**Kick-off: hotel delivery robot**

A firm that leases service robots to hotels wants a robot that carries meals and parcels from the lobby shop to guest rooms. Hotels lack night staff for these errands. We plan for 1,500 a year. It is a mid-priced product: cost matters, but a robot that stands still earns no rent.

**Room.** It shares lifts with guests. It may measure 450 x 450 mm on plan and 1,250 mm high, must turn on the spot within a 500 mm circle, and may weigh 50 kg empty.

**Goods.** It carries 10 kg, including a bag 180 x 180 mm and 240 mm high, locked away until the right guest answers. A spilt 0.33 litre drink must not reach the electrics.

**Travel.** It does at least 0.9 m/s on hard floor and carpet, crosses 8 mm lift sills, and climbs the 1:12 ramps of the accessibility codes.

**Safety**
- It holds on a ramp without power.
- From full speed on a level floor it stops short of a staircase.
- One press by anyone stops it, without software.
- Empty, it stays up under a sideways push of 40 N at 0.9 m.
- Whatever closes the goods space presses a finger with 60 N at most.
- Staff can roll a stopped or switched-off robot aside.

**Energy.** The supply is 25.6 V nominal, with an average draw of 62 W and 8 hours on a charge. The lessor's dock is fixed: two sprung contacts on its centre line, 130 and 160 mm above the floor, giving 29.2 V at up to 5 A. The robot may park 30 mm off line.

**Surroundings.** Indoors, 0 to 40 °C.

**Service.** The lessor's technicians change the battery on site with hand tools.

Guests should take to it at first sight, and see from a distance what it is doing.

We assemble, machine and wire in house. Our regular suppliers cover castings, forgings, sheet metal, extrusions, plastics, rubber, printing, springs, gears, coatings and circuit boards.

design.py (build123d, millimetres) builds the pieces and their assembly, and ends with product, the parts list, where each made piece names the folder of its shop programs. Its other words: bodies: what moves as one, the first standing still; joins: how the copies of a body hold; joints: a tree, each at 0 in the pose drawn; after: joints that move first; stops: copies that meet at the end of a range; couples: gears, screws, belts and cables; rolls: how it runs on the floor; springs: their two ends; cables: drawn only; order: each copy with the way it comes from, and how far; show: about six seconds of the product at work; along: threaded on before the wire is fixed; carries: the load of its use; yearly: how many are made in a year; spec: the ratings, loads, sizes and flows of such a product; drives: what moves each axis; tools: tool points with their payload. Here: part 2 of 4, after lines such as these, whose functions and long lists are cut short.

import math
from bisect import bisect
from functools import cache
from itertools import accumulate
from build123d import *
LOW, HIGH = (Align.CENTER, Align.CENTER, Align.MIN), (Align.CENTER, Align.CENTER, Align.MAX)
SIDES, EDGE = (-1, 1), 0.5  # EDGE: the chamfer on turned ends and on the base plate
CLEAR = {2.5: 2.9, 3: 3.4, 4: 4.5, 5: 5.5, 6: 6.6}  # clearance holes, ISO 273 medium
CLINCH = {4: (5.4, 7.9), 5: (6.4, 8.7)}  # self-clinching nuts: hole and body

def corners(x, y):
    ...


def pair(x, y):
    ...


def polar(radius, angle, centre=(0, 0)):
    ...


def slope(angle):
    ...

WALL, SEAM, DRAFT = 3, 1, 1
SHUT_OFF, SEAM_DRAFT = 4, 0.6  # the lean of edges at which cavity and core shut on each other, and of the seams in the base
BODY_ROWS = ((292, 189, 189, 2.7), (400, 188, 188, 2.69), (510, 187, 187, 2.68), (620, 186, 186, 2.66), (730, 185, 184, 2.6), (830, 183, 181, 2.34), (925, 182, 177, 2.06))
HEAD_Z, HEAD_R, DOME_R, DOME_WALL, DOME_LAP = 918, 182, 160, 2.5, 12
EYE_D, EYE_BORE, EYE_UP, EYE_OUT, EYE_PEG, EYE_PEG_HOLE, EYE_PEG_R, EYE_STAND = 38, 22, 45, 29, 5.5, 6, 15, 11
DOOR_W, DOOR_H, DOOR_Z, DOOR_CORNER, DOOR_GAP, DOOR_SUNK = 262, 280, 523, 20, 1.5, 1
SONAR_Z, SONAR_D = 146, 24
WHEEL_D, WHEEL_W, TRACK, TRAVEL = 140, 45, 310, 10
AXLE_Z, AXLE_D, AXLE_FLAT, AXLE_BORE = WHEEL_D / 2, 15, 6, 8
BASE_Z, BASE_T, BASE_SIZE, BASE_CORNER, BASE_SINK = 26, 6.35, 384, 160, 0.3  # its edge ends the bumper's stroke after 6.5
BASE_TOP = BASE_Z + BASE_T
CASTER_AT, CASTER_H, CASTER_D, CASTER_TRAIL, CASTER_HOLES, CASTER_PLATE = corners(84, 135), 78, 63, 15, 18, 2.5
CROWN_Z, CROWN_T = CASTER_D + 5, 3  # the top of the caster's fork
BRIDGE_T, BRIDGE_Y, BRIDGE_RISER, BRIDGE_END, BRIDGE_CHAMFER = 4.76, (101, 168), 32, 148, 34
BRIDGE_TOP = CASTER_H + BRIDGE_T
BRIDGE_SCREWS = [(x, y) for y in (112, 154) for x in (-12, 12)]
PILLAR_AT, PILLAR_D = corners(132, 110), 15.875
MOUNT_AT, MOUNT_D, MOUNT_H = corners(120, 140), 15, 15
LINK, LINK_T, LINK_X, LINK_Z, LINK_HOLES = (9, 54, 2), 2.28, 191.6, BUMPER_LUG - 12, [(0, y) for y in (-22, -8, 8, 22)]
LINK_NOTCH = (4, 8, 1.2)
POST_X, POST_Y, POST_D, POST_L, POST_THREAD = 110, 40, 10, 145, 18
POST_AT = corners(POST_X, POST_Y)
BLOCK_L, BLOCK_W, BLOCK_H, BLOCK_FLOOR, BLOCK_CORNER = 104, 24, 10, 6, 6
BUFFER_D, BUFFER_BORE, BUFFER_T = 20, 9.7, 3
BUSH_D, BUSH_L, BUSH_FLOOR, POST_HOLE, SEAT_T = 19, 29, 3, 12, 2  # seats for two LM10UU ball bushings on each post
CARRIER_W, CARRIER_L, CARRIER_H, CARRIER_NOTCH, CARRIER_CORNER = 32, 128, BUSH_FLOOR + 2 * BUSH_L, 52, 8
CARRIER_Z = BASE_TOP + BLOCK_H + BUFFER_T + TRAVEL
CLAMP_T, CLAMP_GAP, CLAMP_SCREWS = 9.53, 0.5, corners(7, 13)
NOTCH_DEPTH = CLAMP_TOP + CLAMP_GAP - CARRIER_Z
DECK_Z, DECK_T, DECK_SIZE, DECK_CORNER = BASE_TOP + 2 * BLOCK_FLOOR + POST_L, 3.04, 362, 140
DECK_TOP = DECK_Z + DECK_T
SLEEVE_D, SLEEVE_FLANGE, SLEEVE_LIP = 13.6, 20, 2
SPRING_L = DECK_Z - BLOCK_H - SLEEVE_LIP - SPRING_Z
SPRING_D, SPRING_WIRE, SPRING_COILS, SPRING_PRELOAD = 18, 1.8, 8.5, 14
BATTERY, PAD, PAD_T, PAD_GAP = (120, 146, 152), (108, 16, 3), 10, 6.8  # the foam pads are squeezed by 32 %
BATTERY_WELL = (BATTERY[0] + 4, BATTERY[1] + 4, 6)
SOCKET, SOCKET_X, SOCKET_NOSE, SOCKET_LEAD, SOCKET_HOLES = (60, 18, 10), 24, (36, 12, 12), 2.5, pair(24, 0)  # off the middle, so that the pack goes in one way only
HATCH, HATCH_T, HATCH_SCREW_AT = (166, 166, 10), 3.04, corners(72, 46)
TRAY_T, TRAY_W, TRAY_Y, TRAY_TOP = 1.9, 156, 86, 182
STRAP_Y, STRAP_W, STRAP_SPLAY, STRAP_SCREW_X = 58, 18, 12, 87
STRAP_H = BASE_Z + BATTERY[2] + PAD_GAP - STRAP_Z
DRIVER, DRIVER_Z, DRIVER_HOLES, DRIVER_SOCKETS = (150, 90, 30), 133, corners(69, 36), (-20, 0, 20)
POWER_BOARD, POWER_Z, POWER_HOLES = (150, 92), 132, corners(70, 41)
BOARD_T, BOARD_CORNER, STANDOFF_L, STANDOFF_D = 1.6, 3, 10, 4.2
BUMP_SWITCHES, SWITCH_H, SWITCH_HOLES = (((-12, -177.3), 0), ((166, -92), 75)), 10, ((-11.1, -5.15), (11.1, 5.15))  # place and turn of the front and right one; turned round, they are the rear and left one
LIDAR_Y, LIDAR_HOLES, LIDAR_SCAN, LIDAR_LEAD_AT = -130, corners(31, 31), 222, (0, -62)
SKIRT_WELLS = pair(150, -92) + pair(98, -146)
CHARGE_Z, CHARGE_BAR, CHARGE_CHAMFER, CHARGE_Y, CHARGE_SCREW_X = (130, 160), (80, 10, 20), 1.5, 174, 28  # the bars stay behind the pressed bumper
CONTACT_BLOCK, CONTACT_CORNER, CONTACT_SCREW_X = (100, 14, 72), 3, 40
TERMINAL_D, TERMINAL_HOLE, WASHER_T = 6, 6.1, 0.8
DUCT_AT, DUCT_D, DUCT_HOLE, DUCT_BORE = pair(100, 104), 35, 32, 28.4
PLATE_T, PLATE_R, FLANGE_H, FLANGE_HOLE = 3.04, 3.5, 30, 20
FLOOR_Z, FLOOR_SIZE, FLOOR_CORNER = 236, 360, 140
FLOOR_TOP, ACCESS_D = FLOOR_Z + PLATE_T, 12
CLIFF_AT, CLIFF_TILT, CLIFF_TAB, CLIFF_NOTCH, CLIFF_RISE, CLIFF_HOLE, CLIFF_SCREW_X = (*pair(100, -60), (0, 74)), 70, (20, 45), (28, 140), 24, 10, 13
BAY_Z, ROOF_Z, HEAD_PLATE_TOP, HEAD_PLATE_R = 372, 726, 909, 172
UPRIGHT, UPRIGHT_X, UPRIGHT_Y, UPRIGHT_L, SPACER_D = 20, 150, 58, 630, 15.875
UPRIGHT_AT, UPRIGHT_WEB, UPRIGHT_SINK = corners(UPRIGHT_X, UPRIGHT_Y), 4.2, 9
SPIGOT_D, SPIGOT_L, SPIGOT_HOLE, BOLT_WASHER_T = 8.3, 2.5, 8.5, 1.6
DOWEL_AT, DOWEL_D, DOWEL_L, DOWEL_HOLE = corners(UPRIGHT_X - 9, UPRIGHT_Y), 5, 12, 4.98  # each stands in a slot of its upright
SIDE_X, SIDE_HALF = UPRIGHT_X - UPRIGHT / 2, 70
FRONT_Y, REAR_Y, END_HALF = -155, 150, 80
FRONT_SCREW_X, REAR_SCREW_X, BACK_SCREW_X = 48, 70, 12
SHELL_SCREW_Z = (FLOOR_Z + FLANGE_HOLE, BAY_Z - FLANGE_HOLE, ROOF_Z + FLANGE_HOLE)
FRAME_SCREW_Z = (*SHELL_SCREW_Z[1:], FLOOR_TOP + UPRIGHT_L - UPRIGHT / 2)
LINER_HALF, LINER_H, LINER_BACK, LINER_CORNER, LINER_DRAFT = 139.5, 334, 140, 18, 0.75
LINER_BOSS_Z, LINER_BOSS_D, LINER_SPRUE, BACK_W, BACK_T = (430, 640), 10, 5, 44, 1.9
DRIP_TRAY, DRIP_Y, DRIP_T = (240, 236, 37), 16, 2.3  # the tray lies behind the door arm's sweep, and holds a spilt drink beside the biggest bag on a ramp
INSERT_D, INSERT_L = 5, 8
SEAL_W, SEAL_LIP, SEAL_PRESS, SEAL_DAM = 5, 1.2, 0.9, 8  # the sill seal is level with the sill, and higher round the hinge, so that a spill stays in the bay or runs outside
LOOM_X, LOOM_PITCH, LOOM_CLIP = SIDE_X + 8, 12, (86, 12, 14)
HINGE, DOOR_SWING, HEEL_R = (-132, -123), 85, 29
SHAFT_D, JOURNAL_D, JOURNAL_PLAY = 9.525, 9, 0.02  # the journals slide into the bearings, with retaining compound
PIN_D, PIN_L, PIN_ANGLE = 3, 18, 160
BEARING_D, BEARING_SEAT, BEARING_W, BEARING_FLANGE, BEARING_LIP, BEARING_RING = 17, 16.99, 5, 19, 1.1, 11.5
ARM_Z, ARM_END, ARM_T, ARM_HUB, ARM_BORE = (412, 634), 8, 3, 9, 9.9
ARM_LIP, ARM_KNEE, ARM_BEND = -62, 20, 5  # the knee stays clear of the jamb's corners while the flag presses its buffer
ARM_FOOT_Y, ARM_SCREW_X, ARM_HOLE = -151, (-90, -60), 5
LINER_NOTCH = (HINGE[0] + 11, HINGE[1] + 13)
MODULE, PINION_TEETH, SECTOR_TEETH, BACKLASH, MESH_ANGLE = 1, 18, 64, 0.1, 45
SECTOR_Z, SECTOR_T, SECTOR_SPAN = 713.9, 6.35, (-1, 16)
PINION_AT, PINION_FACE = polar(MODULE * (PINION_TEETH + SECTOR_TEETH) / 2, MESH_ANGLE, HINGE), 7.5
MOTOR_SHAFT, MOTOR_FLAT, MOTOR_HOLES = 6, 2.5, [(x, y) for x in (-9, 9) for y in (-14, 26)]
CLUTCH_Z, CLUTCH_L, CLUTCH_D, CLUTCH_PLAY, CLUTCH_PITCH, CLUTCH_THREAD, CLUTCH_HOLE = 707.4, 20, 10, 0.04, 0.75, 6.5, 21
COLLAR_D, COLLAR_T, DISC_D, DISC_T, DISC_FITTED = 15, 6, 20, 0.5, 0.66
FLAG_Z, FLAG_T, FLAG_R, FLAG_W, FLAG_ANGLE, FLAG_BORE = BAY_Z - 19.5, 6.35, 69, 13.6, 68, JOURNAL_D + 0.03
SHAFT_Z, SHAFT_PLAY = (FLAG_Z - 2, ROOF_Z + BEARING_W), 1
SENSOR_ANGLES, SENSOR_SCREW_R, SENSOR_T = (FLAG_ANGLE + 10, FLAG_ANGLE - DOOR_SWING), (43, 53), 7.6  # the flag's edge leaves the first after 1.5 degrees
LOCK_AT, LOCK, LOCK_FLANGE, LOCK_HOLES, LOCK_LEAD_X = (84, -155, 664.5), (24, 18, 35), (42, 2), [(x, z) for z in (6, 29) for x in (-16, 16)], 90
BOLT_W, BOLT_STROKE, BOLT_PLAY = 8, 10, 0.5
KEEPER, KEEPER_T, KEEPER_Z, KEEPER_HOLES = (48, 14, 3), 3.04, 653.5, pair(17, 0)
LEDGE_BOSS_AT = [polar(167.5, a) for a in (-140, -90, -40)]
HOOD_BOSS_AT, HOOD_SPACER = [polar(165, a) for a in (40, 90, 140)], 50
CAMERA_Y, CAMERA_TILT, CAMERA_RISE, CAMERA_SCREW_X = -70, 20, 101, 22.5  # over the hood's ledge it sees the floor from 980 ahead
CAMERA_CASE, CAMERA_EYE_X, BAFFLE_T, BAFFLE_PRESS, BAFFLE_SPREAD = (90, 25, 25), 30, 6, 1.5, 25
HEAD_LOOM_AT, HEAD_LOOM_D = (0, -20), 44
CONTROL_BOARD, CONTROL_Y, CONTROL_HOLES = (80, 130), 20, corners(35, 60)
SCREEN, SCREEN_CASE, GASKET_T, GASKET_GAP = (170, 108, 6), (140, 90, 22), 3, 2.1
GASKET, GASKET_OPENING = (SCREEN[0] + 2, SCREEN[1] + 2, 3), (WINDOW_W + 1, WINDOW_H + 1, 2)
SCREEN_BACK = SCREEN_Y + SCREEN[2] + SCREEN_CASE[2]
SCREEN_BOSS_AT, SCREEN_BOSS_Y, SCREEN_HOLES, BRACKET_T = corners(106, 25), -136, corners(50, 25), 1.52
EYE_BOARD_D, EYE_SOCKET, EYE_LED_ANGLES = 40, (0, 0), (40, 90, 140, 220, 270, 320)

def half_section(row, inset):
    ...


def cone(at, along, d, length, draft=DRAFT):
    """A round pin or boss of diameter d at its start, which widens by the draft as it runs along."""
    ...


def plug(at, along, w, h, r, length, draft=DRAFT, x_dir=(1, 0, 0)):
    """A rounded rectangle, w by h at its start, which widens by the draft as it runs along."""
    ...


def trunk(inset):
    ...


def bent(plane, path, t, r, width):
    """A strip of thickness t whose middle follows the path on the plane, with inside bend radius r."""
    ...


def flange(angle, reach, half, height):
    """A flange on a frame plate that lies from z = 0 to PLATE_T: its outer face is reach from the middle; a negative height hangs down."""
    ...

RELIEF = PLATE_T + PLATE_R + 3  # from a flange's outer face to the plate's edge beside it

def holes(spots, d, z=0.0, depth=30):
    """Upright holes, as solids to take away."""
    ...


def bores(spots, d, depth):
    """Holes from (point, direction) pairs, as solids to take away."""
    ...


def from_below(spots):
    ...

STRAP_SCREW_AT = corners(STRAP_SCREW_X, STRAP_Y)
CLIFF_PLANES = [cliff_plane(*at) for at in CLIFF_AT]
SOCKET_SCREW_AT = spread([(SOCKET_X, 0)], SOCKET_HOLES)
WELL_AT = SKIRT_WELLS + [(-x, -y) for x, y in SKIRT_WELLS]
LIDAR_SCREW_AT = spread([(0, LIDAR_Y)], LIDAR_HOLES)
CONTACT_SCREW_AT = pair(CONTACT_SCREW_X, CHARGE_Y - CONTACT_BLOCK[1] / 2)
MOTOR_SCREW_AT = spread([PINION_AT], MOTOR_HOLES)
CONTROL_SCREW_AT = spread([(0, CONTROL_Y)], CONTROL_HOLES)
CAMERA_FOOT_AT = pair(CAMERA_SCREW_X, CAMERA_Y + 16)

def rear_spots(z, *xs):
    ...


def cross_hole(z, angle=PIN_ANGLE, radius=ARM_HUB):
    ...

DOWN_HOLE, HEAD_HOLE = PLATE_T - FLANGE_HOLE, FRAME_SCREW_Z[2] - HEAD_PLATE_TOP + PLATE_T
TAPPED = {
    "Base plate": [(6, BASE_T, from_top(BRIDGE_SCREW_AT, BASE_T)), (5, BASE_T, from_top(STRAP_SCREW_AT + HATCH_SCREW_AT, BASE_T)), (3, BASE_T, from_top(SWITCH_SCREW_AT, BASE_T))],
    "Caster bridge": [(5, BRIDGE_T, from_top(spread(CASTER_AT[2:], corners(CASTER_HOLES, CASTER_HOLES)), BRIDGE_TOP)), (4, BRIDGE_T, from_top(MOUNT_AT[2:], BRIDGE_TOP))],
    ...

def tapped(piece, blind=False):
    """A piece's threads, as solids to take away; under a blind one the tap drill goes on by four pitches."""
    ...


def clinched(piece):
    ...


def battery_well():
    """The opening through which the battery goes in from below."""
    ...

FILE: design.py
def base_blank():
    with BuildPart() as plate:
        with BuildSketch():
            RectangleRounded(BASE_SIZE, BASE_SIZE, BASE_CORNER)
            with Locations(*pair(TRACK / 2 + 24, 0)):
                RectangleRounded(100, WHEEL_D - 4, 8, mode=Mode.SUBTRACT)
            for x, y in CASTER_AT:  # room for the casters to swivel
                SlotCenterPoint((x * 1.2, y * 1.2), (x, y), 2 * (CASTER_TRAIL + CASTER_D / 2 + 3), mode=Mode.SUBTRACT)
            fillet(vertices().filter_by(lambda v: math.hypot(v.X, v.Y) > 190 and (abs(v.X) > 40 or abs(v.Y) < 150)), 4)
        extrude(amount=BASE_T)
        add(holes(POST_AT, CLEAR[6]) + [battery_well()], mode=Mode.SUBTRACT)
    return plate.part


def base_rims(face):
    """The outline and the battery's opening, whose edges a hand meets."""
    return [face.outer_wire(), face.inner_wires().sort_by(SortBy.LENGTH)[-1]]


def make_base_plate():
    with BuildPart() as plate:
        add(base_blank())
        chamfer([edge for face in plate.faces().filter_by(Plane.XY) for rim in base_rims(face) for edge in rim.edges()], EDGE)
        for d, depth, spots in TAPPED["Base plate"]:
            with Locations(*[Plane((x, y, 0), z_dir=way) for (x, y, _), way in spots]):
                CounterSinkHole(d / 2, d / 2 + BASE_SINK, depth, 90)
    return plate.part


def make_battery_hatch():
    with BuildPart() as hatch:
        with BuildSketch():
            RectangleRounded(*HATCH)
        extrude(amount=HATCH_T)
        add(holes(HATCH_SCREW_AT, CLEAR[5]), mode=Mode.SUBTRACT)
    return hatch.part


def make_caster_bridge():
    """The rear one, at its place; turned round, it is the front one."""
    low, high, middle = BASE_TOP + BRIDGE_T / 2, CASTER_H + BRIDGE_T / 2, sum(BRIDGE_Y) / 2
    with BuildPart() as bridge:
        add(bent(Plane.XZ.offset(-middle), [(-BRIDGE_END, high), (-BRIDGE_RISER, high), (-BRIDGE_RISER, low), (BRIDGE_RISER, low), (BRIDGE_RISER, high), (BRIDGE_END, high)], BRIDGE_T, 5, BRIDGE_Y[1] - BRIDGE_Y[0]))
        chamfer(bridge.edges().filter_by(Axis.Z).filter_by(lambda e: abs(e.center().X) > BRIDGE_END - 1 and e.center().Y > middle), BRIDGE_CHAMFER)
        add(holes(BRIDGE_SCREWS, CLEAR[6], BASE_TOP) + holes(PILLAR_AT[2:], CLEAR[6], CASTER_H) + tapped("Caster bridge"), mode=Mode.SUBTRACT)
    return bridge.part


TRAY_STANDOFFS = [((x, TRAY_Y - TRAY_T, POWER_Z + z), (0, 1, 0)) for x, z in POWER_HOLES]


def make_battery_tray():
    y, z = TRAY_Y - TRAY_T / 2, BASE_TOP + TRAY_T / 2
    with BuildPart() as tray:
        add(bent(Plane.YZ, [(-y, TRAY_TOP), (-y, z), (y, z), (y, TRAY_TOP)], TRAY_T, 2, TRAY_W))
        fillet(tray.edges().filter_by(Axis.Y).group_by(Axis.Z)[-1], 4)
        with BuildSketch(Plane.XY.offset(BASE_TOP)):
            RectangleRounded(2 * STRAP_SCREW_X + 18, 2 * STRAP_Y + STRAP_W, 4)
        extrude(amount=TRAY_T)
        add(holes(STRAP_SCREW_AT, CLEAR[5], BASE_TOP) + bores(TRAY_STANDOFFS, STANDOFF_D, TRAY_T) + clinched("Battery tray") + [battery_well()], mode=Mode.SUBTRACT)
    return tray.part


def make_battery_strap():
    low, high, x = TRAY_T / 2, STRAP_H + TRAY_T / 2, (BATTERY_WELL[0] + TRAY_T) / 2
    with BuildPart() as strap:
        add(bent(Plane.XZ, [(-STRAP_SCREW_X - 9, low), (-x - STRAP_SPLAY, low), (-x, high), (x, high), (x + STRAP_SPLAY, low), (STRAP_SCREW_X + 9, low)], TRAY_T, 2, STRAP_W))
        add(holes(pair(STRAP_SCREW_X, 0), CLEAR[5]), mode=Mode.SUBTRACT)
    return strap.part


def make_battery_pad():
    with BuildPart() as pad:
        with BuildSketch():
            RectangleRounded(*PAD)
        extrude(amount=PAD_T)
    return pad.part


def make_axle_clamp():
    with BuildPart() as clamp:
        with BuildSketch():
            RectangleRounded(CARRIER_W - 1, CARRIER_NOTCH - 3, 5)
        extrude(amount=CLAMP_T)
        add(tapped("Axle clamp"), mode=Mode.SUBTRACT)
    return clamp.part


def make_bumper_link():
    with BuildPart() as link:
        with BuildSketch():
            RectangleRounded(*LINK)
            with Locations(*pair(LINK[0] / 2, 0)):  # clear of the bumper's seam ribs, either way round
                RectangleRounded(*LINK_NOTCH, mode=Mode.SUBTRACT)
        extrude(amount=LINK_T)
        add(holes(LINK_HOLES, CLEAR[3]), mode=Mode.SUBTRACT)
    return link.part


def make_deck():
    with BuildPart() as deck:
        with BuildSketch():
            RectangleRounded(DECK_SIZE, DECK_SIZE, DECK_CORNER)
        extrude(amount=DECK_T)
        add(holes(POST_AT + PILLAR_AT, CLEAR[6]) + holes(UPRIGHT_AT, SPIGOT_HOLE) + holes(DUCT_AT, DUCT_HOLE), mode=Mode.SUBTRACT)
        add(holes(LIDAR_SCREW_AT + SOCKET_SCREW_AT, CLEAR[3]) + holes(CONTACT_SCREW_AT, CLEAR[4]) + clinched("Deck"), mode=Mode.SUBTRACT)
    return deck.part


def end_holes(z):
    """The front shell's screw holes, and the holes through which a driver reaches them from behind."""
    return bores([((x, FRONT_Y, z), (0, 1, 0)) for x, _ in pair(FRONT_SCREW_X, 0)], CLEAR[4] + 0.5, PLATE_T) + bores(rear_spots(z, FRONT_SCREW_X), 9, PLATE_T)


def cliff_tab(x, y):
    way, knee = math.copysign(1, y), (y, PLATE_T / 2)
    return bent(Plane.YZ.offset(x), [(y - way * 14, PLATE_T / 2), knee, polar(CLIFF_TAB[1], 90 - way * (90 - CLIFF_TILT), knee)], PLATE_T, PLATE_R, CLIFF_TAB[0])


def make_body_floor():
    with BuildPart() as plate:
        with BuildSketch():
            RectangleRounded(FLOOR_SIZE, FLOOR_SIZE, FLOOR_CORNER)
            with Locations((0, FRONT_Y + RELIEF - 30)):
                Rectangle(2 * CLIFF_AT[1][0], 60, mode=Mode.SUBTRACT)
            with Locations((0, REAR_Y - RELIEF + 30)):
                RectangleRounded(2 * END_HALF + 8, 60, 2, mode=Mode.SUBTRACT)
        extrude(amount=PLATE_T)
        add([flange(-90, -FRONT_Y, END_HALF, FLANGE_H), flange(90, REAR_Y, END_HALF, FLANGE_H)])
        with BuildSketch():  # the drop sensors' lines of sight
            with Locations(*[(x, y + math.copysign(CLIFF_NOTCH[1] / 2 - 7, y)) for x, y in CLIFF_AT]):
                RectangleRounded(*CLIFF_NOTCH, 2)
        extrude(amount=FLANGE_H, mode=Mode.SUBTRACT)
        add([cliff_tab(*at) for at in CLIFF_AT])
        add(bores([(plane.origin, -plane.z_dir) for plane in CLIFF_PLANES], CLIFF_HOLE, PLATE_T) + tapped("Body floor"), mode=Mode.SUBTRACT)
        access = [at for at in POST_AT + PILLAR_AT + WELL_AT + [LIDAR_LEAD_AT] if at not in SKIRT_WELLS[2:]]
        add(holes(UPRIGHT_AT, CLEAR[6]) + holes(DOWEL_AT, DOWEL_HOLE) + holes(DUCT_AT, DUCT_HOLE) + holes(access, ACCESS_D) + end_holes(FLANGE_HOLE) + clinched("Body floor"), mode=Mode.SUBTRACT)
    return plate.part


def shelf(height):
    """The blank of the bay's floor and roof: four flanges, and a lobe with the seat of a hinge bearing."""
    with BuildPart() as plate:
        with BuildSketch():
            with Locations((0, (FRONT_Y + REAR_Y) / 2)):
                RectangleRounded(2 * (SIDE_X - RELIEF), REAR_Y - FRONT_Y - 2 * RELIEF, 42)
            SlotCenterPoint((HINGE[0] + 20, HINGE[1]), HINGE, BEARING_D + 6)
        extrude(amount=PLATE_T)
        add([flange(-90, -FRONT_Y, END_HALF, height), flange(90, REAR_Y, END_HALF, height), flange(0, SIDE_X, SIDE_HALF, height), flange(180, SIDE_X, SIDE_HALF, height)])
        add(holes([HINGE], BEARING_SEAT), mode=Mode.SUBTRACT)
    return plate.part


def make_bay_floor():
    with BuildPart() as plate:
        add(shelf(-FLANGE_H))
        add(end_holes(DOWN_HOLE) + tapped("Bay floor") + clinched("Bay floor"), mode=Mode.SUBTRACT)
    return plate.part


def make_bay_roof():
    with BuildPart() as plate:
        add(shelf(FLANGE_H))
        add(end_holes(FLANGE_HOLE) + holes([PINION_AT], CLUTCH_HOLE) + holes(MOTOR_SCREW_AT, CLEAR[3]) + holes(CONTROL_SCREW_AT, STANDOFF_D) + clinched("Bay roof"), mode=Mode.SUBTRACT)
    return plate.part


def make_head_plate():
    drop = HEAD_HOLE - PLATE_T - 10
    with BuildPart() as plate:
        with BuildSketch():
            Circle(HEAD_PLATE_R + 1)
            with Locations(*pair(SIDE_X - RELIEF + 30, 0)):
                RectangleRounded(60, 2 * SIDE_HALF + 8, 2, mode=Mode.SUBTRACT)
        extrude(amount=PLATE_T)
        add([flange(0, SIDE_X, SIDE_HALF, drop), flange(180, SIDE_X, SIDE_HALF, drop)])
        add(holes(LEDGE_BOSS_AT, CLEAR[3]) + holes(HOOD_BOSS_AT, CLEAR[4]) + holes([HEAD_LOOM_AT], HEAD_LOOM_D) + tapped("Head plate") + clinched("Head plate"), mode=Mode.SUBTRACT)
    return plate.part


BACK_SCREWS = [(x, z) for z in SHELL_SCREW_Z[1:] for x in (-BACK_SCREW_X, BACK_SCREW_X)] + [(0, z) for z in LINER_BOSS_Z]


def make_liner_strap():
    """Drawn flat: y is the height in the product."""
    with BuildPart() as strap:
        with BuildSketch():
            with Locations((0, sum(SHELL_SCREW_Z[1:]) / 2)):
                RectangleRounded(BACK_W, SHELL_SCREW_Z[2] - SHELL_SCREW_Z[1] + 16, 5)
        extrude(amount=BACK_T)
        add(holes(BACK_SCREWS[:4], CLEAR[4] + 0.5) + holes(BACK_SCREWS[4:], CLEAR[4]) + holes([(0, sum(LINER_BOSS_Z) / 2)], LINER_SPRUE + 1), mode=Mode.SUBTRACT)
    return strap.part


def make_screen_bracket():
    """Its z points to the back of the product, from the screen's back."""
    low, high, x, end = BRACKET_T / 2, SCREEN_BOSS_Y - SCREEN_BACK + BRACKET_T / 2, SCREEN_CASE[0] / 2 + 8, SCREEN_BOSS_AT[1][0] + 8
    with BuildPart() as bracket:
        add(bent(Plane.XZ, [(-end, high), (-x, high), (-x, low), (x, low), (x, high), (end, high)], BRACKET_T, 1.5, 68))
        with BuildSketch():  # for the screen's plug
            RectangleRounded(60, 36, 6)
        extrude(amount=BRACKET_T, mode=Mode.SUBTRACT)
        add(holes(SCREEN_HOLES, CLEAR[3]) + holes(SCREEN_BOSS_AT, CLEAR[3] + 0.4, high - 2), mode=Mode.SUBTRACT)
    return bracket.part


def make_screen_gasket():
    with BuildPart() as gasket:
        with BuildSketch():
            RectangleRounded(*GASKET)
            RectangleRounded(*GASKET_OPENING, mode=Mode.SUBTRACT)
        extrude(amount=GASKET_T)
    return gasket.part


def camera_plane(ahead=0.0):
    """On the leg of the camera's bracket, at the camera's middle, in the bracket's frame; its normal is the line of sight."""
    y, z = polar(CAMERA_RISE - 13, 90 + CAMERA_TILT, (CAMERA_Y, BRACKET_T / 2))
    return Plane((0, y, z), x_dir=(1, 0, 0), z_dir=(0, *polar(1, 180 + CAMERA_TILT))).offset(BRACKET_T / 2 + ahead)


def make_camera_bracket():
    knee = (CAMERA_Y, BRACKET_T / 2)
    with BuildPart() as bracket:
        add(bent(Plane.YZ, [(CAMERA_Y + 24, BRACKET_T / 2), knee, polar(CAMERA_RISE, 90 + CAMERA_TILT, knee)], BRACKET_T, 1.5, 64))
        add(holes(CAMERA_FOOT_AT, CLEAR[4]), mode=Mode.SUBTRACT)
        with BuildSketch(camera_plane()):
            with Locations(*pair(CAMERA_SCREW_X, 0)):
                Circle(CLEAR[3] / 2)
        extrude(amount=-BRACKET_T, mode=Mode.SUBTRACT)
    return bracket.part


def baffle_plane():
    """Upright through the middle of the camera's face, in the product; its x is the line of sight, and its y points up."""
    face = camera_plane(CAMERA_CASE[2])
    return Plane(face.origin + Vector(0, 0, HEAD_PLATE_TOP), x_dir=face.z_dir, z_dir=(-1, 0, 0))


def make_camera_baffle():
    """A fan from the camera's face to the dome, which presses its edge."""
    half, centre = CAMERA_CASE[1] / 2 - 1, baffle_plane().to_local_coords(Vector(0, 0, HEAD_Z))
    with BuildPart() as baffle:
        with BuildSketch():
            Polygon((0, -half), polar(100, -BAFFLE_SPREAD, (0, -half)), polar(100, BAFFLE_SPREAD, (0, half)), (0, half), align=None)
            with Locations((centre.X, centre.Y)):
                Circle(DOME_R - DOME_WALL + BAFFLE_PRESS, mode=Mode.INTERSECT)
        extrude(amount=BAFFLE_T)
    return baffle.part


# ======== Suspension and frame


def tube(outer, bore, length, edge=0.0):
    with BuildPart() as part:
        Cylinder(outer / 2, length, align=LOW)
        if edge:
            chamfer(part.edges().filter_by(GeomType.CIRCLE), edge)
        if bore:
            Cylinder(bore / 2, length, align=LOW, mode=Mode.SUBTRACT)
    return part.part


def make_post_block():
    with BuildPart() as block:
        with BuildSketch():
            RectangleRounded(BLOCK_W, BLOCK_L, BLOCK_CORNER)
        extrude(amount=BLOCK_H)
        with Locations((0, -POST_Y, BLOCK_H), (0, POST_Y, BLOCK_H)):
            CounterBoreHole(CLEAR[6] / 2, POST_D / 2, BLOCK_H - BLOCK_FLOOR)
        chamfer(block.edges().group_by(Axis.Z)[-1], 0.4)
    return block.part


def make_wheel_carrier():
    with BuildPart() as carrier:
        with BuildSketch():
            RectangleRounded(CARRIER_W, CARRIER_L, CARRIER_CORNER)
        extrude(amount=CARRIER_H)
        Box(CARRIER_W, CARRIER_NOTCH, NOTCH_DEPTH, align=LOW, mode=Mode.SUBTRACT)  # the axle's flat stands proud of this notch's roof
        add(bores([((-CARRIER_W / 2, 0, AXLE_Z - CARRIER_Z), (1, 0, 0))], AXLE_D, CARRIER_W) + bores(from_below(CLAMP_SCREWS), CLEAR[6], CARRIER_H), mode=Mode.SUBTRACT)
        with Locations((0, -POST_Y, CARRIER_H), (0, POST_Y, CARRIER_H)):
            CounterSinkHole(BUSH_D / 2, BUSH_D / 2 + 0.3, 2 * BUSH_L, 90)
        with Locations(*[Plane((0, y, 0), z_dir=(0, 0, -1)) for y in (-POST_Y, POST_Y)]):
            CounterSinkHole(POST_HOLE / 2, POST_HOLE / 2 + 0.3, BUSH_FLOOR, 90)
    return carrier.part


def make_buffer():
    with BuildPart() as ring:
        with BuildSketch():
            Circle(BUFFER_D / 2)
            Circle(BUFFER_BORE / 2, mode=Mode.SUBTRACT)
        extrude(amount=BUFFER_T)
    return ring.part


def make_wheel_spring():
    return tube(SPRING_D, SPRING_D - 2 * SPRING_WIRE, SPRING_L)


SLEEVE_L = SPRING_L + SLEEVE_LIP - TRAVEL


def make_stop_sleeve():
    """Hangs inside the spring from its flange at z = 0, and ends the wheel's rise."""
    taper = SLEEVE_L * slope(0.55)
    with BuildPart() as sleeve:
        with BuildSketch(Plane.XZ):
            Polygon((POST_D / 2 + 0.12, -SLEEVE_L), (SLEEVE_D / 2 - taper + 0.1, -SLEEVE_L), (SLEEVE_D / 2 + 0.1, -SLEEVE_LIP), (SLEEVE_FLANGE / 2, -SLEEVE_LIP), (SLEEVE_FLANGE / 2, 0), (POST_D / 2 + 0.12 + taper, 0), align=None)
        revolve(axis=Axis.Z)
    return sleeve.part


def make_pillar():
    with BuildPart() as pillar:
        add(tube(PILLAR_D, 0, DECK_Z - BRIDGE_TOP, EDGE))
        add(tapped("Pillar", blind=True), mode=Mode.SUBTRACT)
    return pillar.part


def make_slot_spacer():
    """Stands on the deck at z = 0, with its spigot in the deck's hole."""
    with BuildPart() as spacer:
        add([tube(SPACER_D, CLEAR[6], FLOOR_Z - DECK_TOP, EDGE), tube(SPIGOT_D, CLEAR[6], 2 * SPIGOT_L, EDGE).moved(Pos(Z=-SPIGOT_L))])
    return spacer.part


def make_loom_duct():
    """Stands on the deck at z = 0; its spigots line the holes of both plates."""
    length, spigot = FLOOR_Z - DECK_TOP - 0.3, DUCT_HOLE / 2 - 0.2
    taper = length * slope(0.55)
    with BuildPart() as duct:
        with BuildSketch(Plane.XZ):
            Polygon((DUCT_BORE / 2 + taper, -3), (spigot - 0.2, -3), (spigot, 0), (DUCT_D / 2, 0), (DUCT_D / 2 - taper, length), (spigot, length), (spigot - 0.2, length + 3), (DUCT_BORE / 2 - 0.1, length + 3), align=None)
        revolve(axis=Axis.Z)
    return duct.part


# One side of the 20 x 20 profile with its 6 mm slot, from corner to corner
UPRIGHT_SIDE = ((10, -9), (10, -3), (8.2, -3), (8.2, -5.5), (6.8, -5.5), (UPRIGHT_WEB, -2.9), (UPRIGHT_WEB, 2.9), (6.8, 5.5), (8.2, 5.5), (8.2, 3), (10, 3), (10, 9))
UPRIGHT_OUTLINE = [p for x, y in ((1, 0), (0, 1), (-1, 0), (0, -1)) for p in [(u * x - v * y, u * y + v * x) for u, v in UPRIGHT_SIDE]]
UPRIGHT_CORE, UPRIGHT_HOLES = 5, [((UPRIGHT / 2, 0, z - FLOOR_TOP), (-1, 0, 0)) for z in FRAME_SCREW_Z]


def make_upright():
    with BuildPart() as upright:
        with BuildSketch():
            Polygon(*UPRIGHT_OUTLINE, align=None)
            Circle(UPRIGHT_CORE / 2, mode=Mode.SUBTRACT)
        extrude(amount=UPRIGHT_L)
        add(bores(UPRIGHT_HOLES, CLEAR[5], UPRIGHT) + tapped("Upright"), mode=Mode.SUBTRACT)
        add(bores(UPRIGHT_HOLES, UPRIGHT_SINK, UPRIGHT / 2 - UPRIGHT_WEB), mode=Mode.SUBTRACT)  # the screws' heads bear on the core
    return upright.part


CONTACT_HOLES = [(x, z - DECK_Z + CONTACT_BLOCK[2]) for z in CHARGE_Z for x in (-CHARGE_SCREW_X, CHARGE_SCREW_X)]


def make_contact_block():
    """Drawn flat: y is up in the product."""
    with BuildPart() as block:
        with BuildSketch():
            RectangleRounded(CONTACT_BLOCK[0], CONTACT_BLOCK[2], CONTACT_CORNER, align=(Align.CENTER, Align.MIN))
        extrude(amount=CONTACT_BLOCK[1])
        add(holes(CONTACT_HOLES, TERMINAL_HOLE) + tapped("Contact block", blind=True), mode=Mode.SUBTRACT)
    return block.part


def make_charge_bar():
    with BuildPart() as bar:
        with BuildSketch():
            SlotOverall(*CHARGE_BAR[:2])
        extrude(amount=CHARGE_BAR[2])
        chamfer(bar.edges().group_by(Axis.Z)[-1], CHARGE_CHAMFER)
        add(tapped("Charge bar", blind=True), mode=Mode.SUBTRACT)
    return bar.part


# ======== The bay and its door drive


@cache
def liner_body(inset):
    """The liner's form: its floor is level, so its roof takes the draft of both."""
    with BuildPart() as part:
        for y in (LINER_BACK - inset, -200 - inset):
            taper = (y + LINER_BACK) * slope(LINER_DRAFT)
            with BuildSketch(Plane((0, y, BAY_Z + inset), x_dir=(1, 0, 0), z_dir=(0, -1, 0))):
                RectangleRounded(2 * (LINER_HALF - taper - inset), LINER_H - 2 * (taper + inset), LINER_CORNER - inset, align=(Align.CENTER, Align.MIN))
        loft(ruled=True)
        fillet(part.edges().group_by(Axis.Y)[-1], 14 - inset)
    return part.part


@cache
def before_liner(inset):
    """All that lies outside the front shell's inset face."""
    with BuildPart() as part:
        with Locations((0, -60, BAY_Z + LINER_H / 2)):
            Box(2 * LINER_HALF + 50, 200, LINER_H + 60, align=(Align.CENTER, Align.MAX, Align.CENTER))
        add(trunk(inset), mode=Mode.SUBTRACT)
    return part.part


LINER_PEG = (0, REAR_Y + 3, sum(LINER_BOSS_Z) / 2)


def liner_notches():
    """Room for the hinge, and the way of the lock's lead."""
    return [plug((LINER_NOTCH[0] - 20, LINER_NOTCH[1], BAY_Z + LINER_H / 2), (0, -1, 0), 40, LINER_H + 10, 2, 100, SHUT_OFF),
            plug((LOCK_LEAD_X, LOCK_AT[1] + 6, BAY_Z + LINER_H), (0, -1, 0), 8, 16, 2, 40, SHUT_OFF)]


def make_liner():
    with BuildPart() as liner:
        add(liner_body(0))
        add([cone((0, REAR_Y, z), (0, -1, 0), LINER_BOSS_D, REAR_Y - LINER_BACK + 1, 1) for z in LINER_BOSS_Z])
        add(cone(LINER_PEG, (0, -1, 0), LINER_SPRUE, LINER_PEG[1] - LINER_BACK + 1, 2))  # the sprue's foot is a peg in the strap
        add([liner_body(WALL), before_liner(WALL + 2)], mode=Mode.SUBTRACT)
        add(liner_notches(), mode=Mode.SUBTRACT)
        with Locations(*[Plane((0, REAR_Y, z), z_dir=(0, 1, 0)) for z in LINER_BOSS_Z]):
            Hole(INSERT_D / 2, REAR_Y - LINER_BACK)
    return liner.part


SILL_Z = DOOR_Z - DOOR_H / 2 - 0.2


def make_sill_seal():
    """A dam that is bonded along the liner's front edge and round its notch, with a lip that presses on the front shell."""
    (z0, *below), (z1, *above) = BODY_ROWS[:2]
    row = (0, *[a + (b - a) * (SILL_Z - z0) / (z1 - z0) for a, b in zip(below, above)])
    inside = lambda inset: Face(half_section(row, inset))
    floor, x, y = BAY_Z + WALL, LINER_NOTCH[0] + 3.5, LINER_NOTCH[1] + 0.5
    front = Rectangle(LINER_HALF - 2 - x, 200, align=(Align.MIN, Align.MAX)).moved(Pos(x, y))
    with BuildPart() as seal:
        with BuildSketch(Plane.XY.offset(floor)):
            add(inside(WALL + 1.5))
            add(inside(WALL + 1.5 + SEAL_W), mode=Mode.SUBTRACT)
            add(front, mode=Mode.INTERSECT)
        extrude(amount=SILL_Z - floor)
        with BuildSketch(Plane.XY.offset(floor)):
            Polygon((x, -180), (x + SEAL_W, -180), (x + SEAL_W, y + SEAL_W), (-LINER_HALF, y + SEAL_W), (-LINER_HALF, y), (x, y), align=None)
            fillet(vertices().sort_by_distance((x + SEAL_W, y + SEAL_W, 0))[0], SEAL_W)
            add(inside(WALL + 3), mode=Mode.INTERSECT)
        extrude(amount=SILL_Z + SEAL_DAM - floor)
        add(liner_body(WALL), mode=Mode.INTERSECT)
        with BuildSketch(Plane.XY.offset(SILL_Z - SEAL_LIP)):
            add(inside(WALL - SEAL_PRESS))
            add(inside(WALL + 1.8), mode=Mode.SUBTRACT)
            add(front, mode=Mode.INTERSECT)
        extrude(amount=SEAL_LIP)
    return seal.part


def drip_body(inset):
    with BuildPart() as part:
        less = inset * slope(45 - 15 / 2)
        add(plug((0, 0, inset), (0, 0, 1), DRIP_TRAY[0] - 22 - 2 * less, DRIP_TRAY[1] - 22 - 2 * less, 20 - less, DRIP_TRAY[2] - inset, 15))
        fillet(part.edges().group_by(Axis.Z)[0], 5 - inset)
    return part.part


def make_drip_tray():
    with BuildPart() as tray:
        add(drip_body(0))
        with Locations((0, 0, DRIP_TRAY[2])):
            Box(*DRIP_TRAY[:2], DRIP_T, align=HIGH)
        add(drip_body(DRIP_T), mode=Mode.SUBTRACT)
    return tray.part


SHAFT_SHOULDERS, SHAFT_LEAD = (BAY_Z + BEARING_LIP, ROOF_Z - BEARING_LIP - SHAFT_PLAY), (0.2, 1)
JOURNAL_R = (JOURNAL_D - JOURNAL_PLAY) / 2

JOURNALS = ([(JOURNAL_R - SHAFT_LEAD[0], SHAFT_Z[0]), (JOURNAL_R, SHAFT_Z[0] + SHAFT_LEAD[1]), (JOURNAL_R, SHAFT_SHOULDERS[0])],
            [(JOURNAL_R, SHAFT_SHOULDERS[1]), (JOURNAL_R, SHAFT_Z[1] - SHAFT_LEAD[1]), (JOURNAL_R - SHAFT_LEAD[0], SHAFT_Z[1])])
PIN_Z = (FLAG_Z + FLAG_T / 2, *ARM_Z, SECTOR_Z + SECTOR_T / 2)
SHAFT_HOLES = [spot for z in PIN_Z for spot in cross_hole(z, 0, SHAFT_D / 2)]


def make_hinge_shaft():
    """Its z is the height in the product, and its pin holes lie along X."""
    with BuildPart() as shaft:
        with BuildSketch(Plane.XZ):
            Polygon((0, SHAFT_Z[0]), *JOURNALS[0], *[(SHAFT_D / 2, z) for z in SHAFT_SHOULDERS], *JOURNALS[1], (0, SHAFT_Z[1]), align=None)
        revolve(axis=Axis.Z)
        add(bores(SHAFT_HOLES, PIN_D, SHAFT_D), mode=Mode.SUBTRACT)
    return shaft.part


HUB_BORE = SHAFT_D + 0.03
PIN_HOLES = {"Door arm": cross_hole(ARM_Z[0]) + cross_hole(ARM_Z[1]), "Door sector": cross_hole(SECTOR_T / 2, PIN_ANGLE - MESH_ANGLE), "Door flag": cross_hole(FLAG_T / 2)}
ARM_HOLES = [((x - HINGE[0], ARM_FOOT_Y - HINGE[1], z), (0, 1, 0)) for z in ARM_Z for x in ARM_SCREW_X]
ARM_SPAN = (ARM_Z[0] - ARM_END, ARM_Z[1] + ARM_END)


def door_arm_section():
    """A gooseneck about the hinge. Its arc follows the door's heel past the jamb, so that no gap opens there for a finger."""
    middle, foot = HEEL_R + DOOR_GAP + ARM_T / 2, ARM_FOOT_Y - HINGE[1] + ARM_T / 2
    heel = polar(middle, math.degrees(math.asin(foot / middle)))
    with BuildSketch() as section:
        with BuildLine() as neck:
            Line((0, 0), polar(middle, ARM_KNEE))
            CenterArc((0, 0), middle, ARM_LIP, ARM_KNEE - ARM_LIP)
            fillet(neck.vertices().sort_by(Axis.Y)[-1], ARM_BEND)
            offset(amount=ARM_T / 2)
        make_face()
        Circle(ARM_HUB)
        SlotCenterPoint(((heel[0] + ARM_HOLES[1][0][0] + ARM_END) / 2, foot), heel, ARM_T)
        roots = (polar(ARM_HUB, ARM_KNEE - 10), polar(ARM_HUB, ARM_KNEE + 10), (heel[0] + 2 * ARM_T, foot + ARM_T / 2), (heel[0], foot - ARM_T / 2))
        fillet([vertices().sort_by_distance((*p, 0))[0] for p in roots], 1.5)
        Circle(ARM_BORE / 2, mode=Mode.SUBTRACT)
    return section.sketch


def make_door_arm():
    """Its z is the height in the product."""
    with BuildPart() as arm:
        with BuildSketch(Plane.XY.offset(ARM_SPAN[0])):
            add(door_arm_section())
        extrude(amount=ARM_SPAN[1] - ARM_SPAN[0])
        add(bores(ARM_HOLES, ARM_HOLE, ARM_T) + bores(PIN_HOLES["Door arm"], PIN_D, 2 * ARM_HUB), mode=Mode.SUBTRACT)
    return arm.part


def teeth(count, first, last):
    """The edges of involute teeth, 20 degrees, from the gap before the first to the gap after the last; tooth 0 lies on +X."""
    pitch, step = MODULE * count / 2, 360 / count
    base, root, tip = pitch * math.cos(math.radians(20)), pitch - 1.25 * MODULE, pitch + MODULE
    unwound = lambda r: math.tan(math.acos(min(base / r, 1))) - math.acos(min(base / r, 1))
    half = lambda r: math.degrees((math.pi * MODULE / 2 - BACKLASH) / (2 * pitch) + unwound(pitch) - unwound(r))
    start = max(root, base)
    radii, edges = (start, (start + tip) / 2, tip), []
    for a in (k * step for k in range(first, last + 1)):
        for side in SIDES:
            edges.append(Edge.make_three_point_arc(*[polar(r, a + side * half(r)) for r in radii]))
            edges.append(Edge.make_line(polar(root, a + side * half(start)), polar(root, a + side * step / 2)))
            if start > root:
                edges.append(Edge.make_line(polar(root, a + side * half(start)), polar(start, a + side * half(start))))
        edges.append(Edge.make_three_point_arc(*[polar(tip, a + side * half(tip)) for side in (-1, 0, 1)]))
    return edges


SECTOR_ENDS = [(k + side / 2) * 360 / SECTOR_TEETH for k, side in zip(SECTOR_SPAN, SIDES)]


def make_door_sector():
    root = MODULE * (SECTOR_TEETH / 2 - 1.25)
    with BuildPart() as sector:
        with BuildSketch():
            with BuildLine():
                add(teeth(SECTOR_TEETH, *SECTOR_SPAN))
                Polyline(polar(root, SECTOR_ENDS[0]), (0, 0), polar(root, SECTOR_ENDS[1]))
            make_face()
            Circle(ARM_HUB)
            Circle(HUB_BORE / 2, mode=Mode.SUBTRACT)
        extrude(amount=SECTOR_T)
        add(bores(PIN_HOLES["Door sector"], PIN_D, 2 * ARM_HUB), mode=Mode.SUBTRACT)
    return sector.part


def make_door_pinion():
    with BuildPart() as pinion:
        with BuildSketch():
            with BuildLine():
                add(teeth(PINION_TEETH, 0, PINION_TEETH - 1))
            make_face()
        extrude(amount=PINION_FACE)
        Cylinder(CLUTCH_D / 2, PINION_FACE, align=LOW, mode=Mode.SUBTRACT)
    return pinion.part


def make_clutch_hub():
    with BuildPart() as hub:
        add([tube(COLLAR_D, 0, COLLAR_T), tube(CLUTCH_D - CLUTCH_PLAY, 0, CLUTCH_L)])
        chamfer(hub.edges().group_by(Axis.Z)[-1], EDGE)
        with Locations((0, 0, CLUTCH_L)):
            CounterSinkHole(MOTOR_SHAFT / 2, MOTOR_SHAFT / 2 + 0.3, counter_sink_angle=90)
        add(tapped("Clutch hub"), mode=Mode.SUBTRACT)
    return hub.part


def make_door_flag():
    """It passes under both door sensors, and ends the door's swing on a buffer inside the bay floor's front flange."""
    with BuildPart() as flag:
        with BuildSketch():
            Circle(ARM_HUB)
            SlotCenterPoint(polar(FLAG_R / 2, FLAG_ANGLE), polar(FLAG_R, FLAG_ANGLE), FLAG_W)
            Circle(FLAG_BORE / 2, mode=Mode.SUBTRACT)
        extrude(amount=FLAG_T)
        add(bores(PIN_HOLES["Door flag"], PIN_D, 2 * ARM_HUB), mode=Mode.SUBTRACT)
    return flag.part


def make_door_keeper():
    """The lock's bolt drops between it and the door."""
    with BuildPart() as keeper:
        with BuildSketch():
            RectangleRounded(*KEEPER)
        extrude(amount=KEEPER_T)
        add(holes(KEEPER_HOLES, CLEAR[4]), mode=Mode.SUBTRACT)
    return keeper.part


# ======== Circuit boards, drawn bare


def bare_board(size, spots):
    with BuildPart() as board:
        with BuildSketch():
            RectangleRounded(*size, BOARD_CORNER)
        extrude(amount=BOARD_T)
        add(holes(spots, 3.2), mode=Mode.SUBTRACT)
    return board.part


def make_power_board():
    return bare_board(POWER_BOARD, POWER_HOLES)


def make_control_board():
    return bare_board(CONTROL_BOARD, CONTROL_HOLES)


def make_eye_board():
    with BuildPart() as board:
        Cylinder(EYE_BOARD_D / 2, BOARD_T, align=LOW)
        add(holes(pair(EYE_PEG_R, 0), 2.7), mode=Mode.SUBTRACT)
    return board.part


# ======== Bought parts, drawn simply

HEADS = {"ISO4762": {3: (5.5, 3, 2.5), 4: (7, 4, 3), 5: (8.5, 5, 4), 6: (10, 6, 5)}, "ISO7380": {2.5: (4.7, 1.4, 1.5), 3: (5.7, 1.65, 2), 4: (7.6, 2.2, 2.5), 5: (9.5, 2.75, 3), 6: (10.5, 3.3, 4)}}


@cache
def screw(name):
    """A standard screw by its name: socket cap, button head, set screw or tapping screw."""
    kind, size = name.split()
    d, length = map(float, size.lstrip("M").split("x"))
    across, high, key = HEADS[kind][d] if kind in HEADS else (1.9 * d, 0.83 * d, 0.5 * d) if kind == "TAPPING" else (d, 0, d / 2)
    tip, point = (0.1 * d, 0.8 * d) if kind == "TAPPING" else (0.38 * d, 0.12 * d)
    crown = {"ISO4762": [(across / 2, 0.9 * high), (0.45 * across, high)], "ISO7380": [(across / 2, 0.15 * high), (0.45 * across, 0.4 * high), (0.62 * key, high)], "TAPPING": [(across / 2, 0.55 * high), (0.33 * across, high)]}
    with BuildPart() as part:
        with BuildSketch(Plane.XZ):
            Polygon((0, -length), (tip, -length), (d / 2, point - length), (d / 2, 0), *([(across / 2, 0), *crown[kind]] if high else []), (0, high), align=None)
        revolve(axis=Axis.Z)
        with BuildSketch(Plane.XY.offset(high)):
            if kind == "TAPPING":
                Rectangle(d, d / 4)
                Rectangle(d / 4, d)
            else:
                RegularPolygon(key / 2, 6, major_radius=False)
        extrude(amount=-0.55 * (high or d), mode=Mode.SUBTRACT)
    return part.part


def turned(*profile):
    """A solid of revolution about Z from (radius, height) points."""
    with BuildPart() as part:
        with BuildSketch(Plane.XZ):
            Polygon(*profile, align=None)
        revolve(axis=Axis.Z)
    return part.part


def make_insert():
    return turned((2, -INSERT_L), (INSERT_D / 2, -INSERT_L), (INSERT_D / 2, 0), (2, 0))


def clinch_nut(d):
    shank, body = CLINCH[d]
    return turned((d / 2, -0.9), (shank / 2, -0.9), (shank / 2, 0), (body / 2, 0), (body / 2, 2), (d / 2, 2))


def make_spring_pin():
    """Its middle is the origin."""
    with BuildPart() as pin:
        add(tube(PIN_D + 0.02, PIN_D - 1.2, PIN_L, 0.3).moved(Pos(Z=-PIN_L / 2)))
        Box(0.3, PIN_D, PIN_L, align=(Align.CENTER, Align.MIN, Align.CENTER), mode=Mode.SUBTRACT)
    return pin.part


def make_disc_spring():
    """As fitted, with its inner edge on z = 0."""
    bore, rim = CLUTCH_D / 2 + 0.1, DISC_D / 2
    return turned((bore, 0), (bore + 1, 0), (rim, DISC_FITTED - DISC_T), (rim, DISC_FITTED), (rim - 1, DISC_FITTED), (bore, DISC_T))


def make_door_buffer():
    return turned((0, -2), (3.35, -2), (4, 0), (0, 0))


def make_terminal_sleeve():
    return tube(TERMINAL_D, 4.3, CONTACT_BLOCK[1])


def make_washer():
    return tube(9, 4.3, WASHER_T)


def make_bolt_washer():
    return tube(12, 6.4, BOLT_WASHER_T)


def make_spring_seat():
    return tube(20, 10.5, SEAT_T)


def make_dowel():
    return tube(DOWEL_D, 0, DOWEL_L, EDGE)


def make_loom_clip():
    """Its back lies on z = 0. The lips that close on the leads are left out"""
    length, width, high = LOOM_CLIP
    with BuildPart() as clip:
        with BuildSketch(Plane.XZ):
            RectangleRounded(length, high, 2, align=(Align.CENTER, Align.MIN))
            with Locations(*[(k * LOOM_PITCH, LOOM_X - SIDE_X) for k in range(-3, 4)]):
                Circle(2.7, mode=Mode.SUBTRACT)
                Rectangle(2, high, align=(Align.CENTER, Align.MIN), mode=Mode.SUBTRACT)
        extrude(amount=width / 2, both=True)
    return clip.part


def make_standoff():
    return tube(STANDOFF_D, 3, STANDOFF_L)


def make_hood_spacer():
    with BuildPart() as spacer:
        with BuildSketch():
            RegularPolygon(3.5, 6, major_radius=False)
        extrude(amount=HOOD_SPACER)
        Cylinder(2, HOOD_SPACER + 6, align=LOW)
        Cylinder(2, 8, align=LOW, mode=Mode.SUBTRACT)
    return spacer.part


def make_guide_post():
    with BuildPart() as post:
        add(tube(POST_D - 0.015, 0, POST_L, 0.5))
        add(bores([((0, 0, 0), (0, 0, 1)), ((0, 0, POST_L), (0, 0, -1))], 6, POST_THREAD), mode=Mode.SUBTRACT)
    return post.part


def make_guide_bush():
    """Its balls and ring grooves are left out"""
    return tube(BUSH_D - 0.02, POST_D + 0.02, BUSH_L, 0.4)


HUB_BEARING_Z, DRUM_R = (-20.5, 10), 56
SHOULDER = POST_X + CARRIER_W / 2 - TRACK / 2


def make_hub_stator():
    """The hollow axle with its flat on +Y, the wound stack, the encoder board and the brake's magnet; z points outboard from the tyre's middle."""
    with BuildPart() as stator:
        end, r = SHOULDER - CARRIER_W - 2, AXLE_D / 2
        add(turned((AXLE_BORE / 2, end), (r - 0.5, end), (r - 0.015, end + 0.5), (r - 0.015, SHOULDER), (9.5, SHOULDER), (9.5, HUB_BEARING_Z[0]), (r, HUB_BEARING_Z[0]), (r, -11.5), (9.5, -11.5), (9.5, -3), (30, -3), (30, -11), (48, -11),
                   (48, 11), (30, 11), (30, 3), (9.5, 3), (9.5, HUB_BEARING_Z[1]), (r, HUB_BEARING_Z[1]), (r, 19), (0, 19), (0, -6), (AXLE_BORE / 2, -6)))
        with PolarLocations(45, 27):
            Box(10, 2, 24, mode=Mode.SUBTRACT)
        add(turned((33, -14), (43, -14), (43, 14), (33, 14)))
        add(turned((18, -6), (31, -6), (31, -4.4), (18, -4.4)))
        add(turned((12, 3), (29, 3), (29, 11.8), (22.5, 11.8), (22.5, 9.5), (12, 9.5)))
        with Locations((0, AXLE_FLAT, SHOULDER)):
            Box(AXLE_D, 5, 40, align=(Align.CENTER, Align.MIN, Align.MAX), mode=Mode.SUBTRACT)
    return stator.part


def make_hub_rotor():
    """The drum with its magnets, both end shields and the brake's friction ring."""
    with BuildPart() as rotor:
        add(turned((16, -20.5), (20, -20.5), (24, -19), (DRUM_R, -19), (DRUM_R, 19), (50, 20), (20, 22), (0, 22), (0, 20), (14, 20), (14, 19), (16, 19), (16, 10), (19, 10), (21, 16.5), (52, 16), (52, 11), (48.6, 11),
                   (48.6, -11), (52, -11), (52, -16), (21, -16), (19, -11.5), (16, -11.5)))
        add(turned((22.5, 12), (29, 12), (29, 17), (22.5, 17)))
        with Locations((0, 0, 19)):
            with PolarLocations(45, 6):
                Cylinder(3, 2.6, align=LOW)
    return rotor.part


def make_hub_tyre():
    with BuildPart() as tyre:
        with BuildSketch(Plane.XZ):
            with Locations((DRUM_R, 0)):
                Rectangle(WHEEL_D / 2 - DRUM_R, WHEEL_W, align=(Align.MIN, Align.CENTER))
            fillet(vertices().group_by(Axis.X)[-1], 8)
            with Locations((WHEEL_D / 2, -7), (WHEEL_D / 2, 7)):
                Rectangle(4, 2.5, mode=Mode.SUBTRACT)
        revolve(axis=Axis.Z)
    return tyre.part


def make_hub_inner_ring():
    return tube(20.4, AXLE_D, 9)


def make_hub_outer_ring():
    return tube(32, 20.6, 9, 0.3)


def make_hinge_inner_ring():
    return turned((JOURNAL_D / 2, BEARING_LIP - BEARING_W), (BEARING_RING / 2, BEARING_LIP - BEARING_W), (BEARING_RING / 2, BEARING_LIP), (JOURNAL_D / 2, BEARING_LIP))


def make_hinge_outer_ring():
    low, bore = BEARING_LIP - BEARING_W, BEARING_RING / 2 + 0.05
    return turned((bore, low), (BEARING_D / 2 - 0.3, low), (BEARING_D / 2, low + 0.3), (BEARING_D / 2, 0), (BEARING_FLANGE / 2, 0), (BEARING_FLANGE / 2, BEARING_LIP), (bore, BEARING_LIP))


def make_caster_plate():
    """The origin of the caster's parts is on the floor, under the swivel."""
    under = CASTER_H - CASTER_PLATE
    with BuildPart() as plate:
        with BuildSketch(Plane.XY.offset(under)):
            RectangleRounded(2 * CASTER_HOLES + 12, 2 * CASTER_HOLES + 12, 6)
            with Locations(*corners(CASTER_HOLES, CASTER_HOLES)):
                Circle(CLEAR[5] / 2, mode=Mode.SUBTRACT)
        extrude(amount=CASTER_PLATE)
        low, high = CROWN_Z - 0.05, CROWN_Z + CROWN_T + 0.05
        add(turned((0, low - 3), (11, low - 3), (11, low), (5, low), (5, high), (16, high), (17, under), (0, under)))
    return plate.part


def make_caster_fork():
    axle, top = (CASTER_TRAIL, CASTER_D / 2), CROWN_Z + CROWN_T
    with BuildPart() as fork:
        with BuildSketch(Plane.YZ):
            Polygon((-12, top), (-12, top - 8), (axle[0] - 8, axle[1] - 6), (axle[0] + 7, axle[1] - 6), (axle[0] + 7, axle[1] + 10), (18, top), align=None)
            fillet(vertices().group_by(Axis.Y)[0], 6)
        extrude(amount=13, both=True)
        with Locations((0, 0, CROWN_Z)):
            Box(21, 80, CROWN_Z, align=HIGH, mode=Mode.SUBTRACT)
        add(turned((0, CROWN_Z), (17, CROWN_Z), (17, top), (0, top)))
        add(holes([(0, 0)], 10.1, CROWN_Z), mode=Mode.SUBTRACT)
        with Locations((0, *axle)):
            Cylinder(4, 26.2, rotation=(0, 90, 0))
    return fork.part


def make_caster_wheel():
    with BuildPart() as wheel:
        add(turned((4.03, -10.4), (7, -10.4), (8, -6), (22, -6), (23, -9), (CASTER_D / 2, -9), (CASTER_D / 2, 9), (23, 9), (22, 6), (8, 6), (7, 10.4), (4.03, 10.4)))
        fillet(wheel.edges().filter_by(GeomType.CIRCLE).group_by(SortBy.RADIUS)[-1], 4)
    return wheel.part


def make_rubber_mount():
    return turned((0, -6), (2, -6), (2, 0), (MOUNT_D / 2, 0), (MOUNT_D / 2, 2), (6, MOUNT_H / 2), (MOUNT_D / 2, MOUNT_H - 2), (MOUNT_D / 2, MOUNT_H), (2, MOUNT_H), (2, MOUNT_H - 6), (0, MOUNT_H - 6))


def case(w, h, high, r, z=0.0, at=(0, 0)):
    with BuildPart() as part:
        with BuildSketch(Plane((*at, z))):
            RectangleRounded(w, h, r)
        extrude(amount=high)
    return part.part


def make_battery():
    with BuildPart() as pack:
        add(case(*BATTERY, 5))
        fillet(pack.edges().group_by(Axis.Z)[-1] + pack.edges().group_by(Axis.Z)[0], 3)
        add(case(*SOCKET_NOSE, 3, BATTERY[2] - SOCKET_NOSE[2], (SOCKET_X, 0)), mode=Mode.SUBTRACT)  # its connector, with a funnel
        add(plug((SOCKET_X, 0, BATTERY[2] - SOCKET_LEAD), (0, 0, 1), *SOCKET_NOSE[:2], 3, SOCKET_LEAD, 45), mode=Mode.SUBTRACT)
        add(case(84, 50, 16, 8), mode=Mode.SUBTRACT)  # a sunk handle
        add(case(90, 10, 5, 1))
    return pack.part


def make_battery_socket():
    """Its foot lies on z = 0. The nose floats by 2.5 on it"""
    with BuildPart() as socket:
        add([case(*SOCKET, 3), case(*SOCKET_NOSE, 3, SOCKET[2])])
        chamfer(socket.edges().group_by(Axis.Z)[-1], 1)
        add(holes(SOCKET_HOLES, 3, depth=8), mode=Mode.SUBTRACT)
    return socket.part


def make_wheel_driver():
    with BuildPart() as driver:
        add([case(*DRIVER[:2], 3, 3), case(DRIVER[0] - 26, DRIVER[1], DRIVER[2] - 3, 2, 3)])
        with Locations((0, 0, DRIVER[2])):
            with GridLocations(9, 0, 11, 1):
                Box(5, DRIVER[1], 6, align=HIGH, mode=Mode.SUBTRACT)
        add([case(8, 14, 10, 1, 14, at) for y in DRIVER_SOCKETS for at in pair(DRIVER[0] / 2 - 11, y)])  # sockets
        add(holes(DRIVER_HOLES, CLEAR[4], depth=5), mode=Mode.SUBTRACT)
    return driver.part


def make_lidar():
    scan = LIDAR_SCAN - DECK_TOP
    with BuildPart() as lidar:
        add([case(77, 77, 18, 9), turned((0, 18), (35, 18), (35, scan - 7), (34, scan - 7), (33, scan + 7), (31, scan + 9), (0, scan + 9))])
        add(holes(LIDAR_HOLES, 3, depth=8), mode=Mode.SUBTRACT)
    return lidar.part


def make_sonar():
    return turned((0, -22), (9, -22), (9, -12), (SONAR_D / 2 - 1.02, -12), (SONAR_D / 2 - 1.02, 0), (SONAR_D / 2, 0), (SONAR_D / 2 - 0.5, 1.2), (8, 1.6), (7.7, 1), (0, 1))


def make_cliff_sensor():
    with BuildPart() as sensor:
        add([case(2 * CLIFF_SCREW_X + 8, 14, 2, 3), case(17, 14, 14, 2, 2), tube(CLIFF_HOLE - 1, 0, 5).moved(Pos(Z=-4))])
        add(holes(pair(CLIFF_SCREW_X, 0), CLEAR[3]), mode=Mode.SUBTRACT)
    return sensor.part


def make_bumper_switch():
    with BuildPart() as switch:
        add(case(28, 16, SWITCH_H, 2))
        add(bent(Plane.XY.offset(5), [(-9, -7), (-9, -10), (10, -21.5), (14, -21.5)], 0.5, 0.5, 4))
        add(holes(SWITCH_HOLES, 3.2), mode=Mode.SUBTRACT)
    return switch.part


def make_door_sensor():
    """Its x runs out from the hinge."""
    with BuildPart() as sensor:
        add(case(30, 12, SENSOR_T, 1, at=(SENSOR_SCREW_R[0], 0)))
        add(holes([(r, 0) for r in SENSOR_SCREW_R], CLEAR[2.5]), mode=Mode.SUBTRACT)
    return sensor.part


def make_door_lock():
    """The bolt leaves its underside at the origin."""
    with BuildPart() as lock:
        add(case(*LOCK, 1.5))
        Box(*LOCK_FLANGE, LOCK[2], align=LOW)
        add([case(BOLT_W + 0.2, BOLT_W + 0.2, 12, 0.5), case(12.2, 12.2, 4 + BOLT_STROKE, 0.5, 12)], mode=Mode.SUBTRACT)
        add(bores([((x, -LOCK_FLANGE[1] / 2, z), (0, 1, 0)) for x, z in LOCK_HOLES], CLEAR[3], LOCK_FLANGE[1]), mode=Mode.SUBTRACT)
    return lock.part


def make_lock_bolt():
    """Thrown. Its bevel lets the door shut without power."""
    with BuildPart() as bolt:
        with BuildSketch(Plane.YZ):
            Polygon((BOLT_W / 2 - 1, -BOLT_STROKE), (BOLT_W / 2, -BOLT_STROKE), (BOLT_W / 2, 12), (-BOLT_W / 2, 12), (-BOLT_W / 2, BOLT_W - 1 - BOLT_STROKE), align=None)
        extrude(amount=BOLT_W / 2 - 0.4, both=True)
        add(case(12, 12, 4, 0.5, 12))
    return bolt.part


def make_door_motor():
    """The worm gearbox stands on z = 0 with its shaft down; motor and encoder point to +Y."""
    with BuildPart() as motor:
        add(case(32, 52, 26, 4, at=(0, 6)))
        add(bores([((0, 32, 13.5), (0, 1, 0))], 25, 38) + bores([((0, 70, 13.5), (0, 1, 0))], 22, 9))
        add(holes(MOTOR_HOLES, 3, depth=8) + holes([(0, 0)], MOTOR_SHAFT + 0.06, depth=21), mode=Mode.SUBTRACT)
    return motor.part


def make_door_motor_shaft():
    low = CLUTCH_Z - ROOF_Z - PLATE_T
    with BuildPart() as shaft:
        add(tube(MOTOR_SHAFT - 0.02, 0, 19.9 - low, 0.3).moved(Pos(Z=low)))
        with Locations((MOTOR_FLAT, 0, low)):
            Box(2, 8, 15, align=(Align.MIN, Align.CENTER, Align.MIN), mode=Mode.SUBTRACT)
    return shaft.part
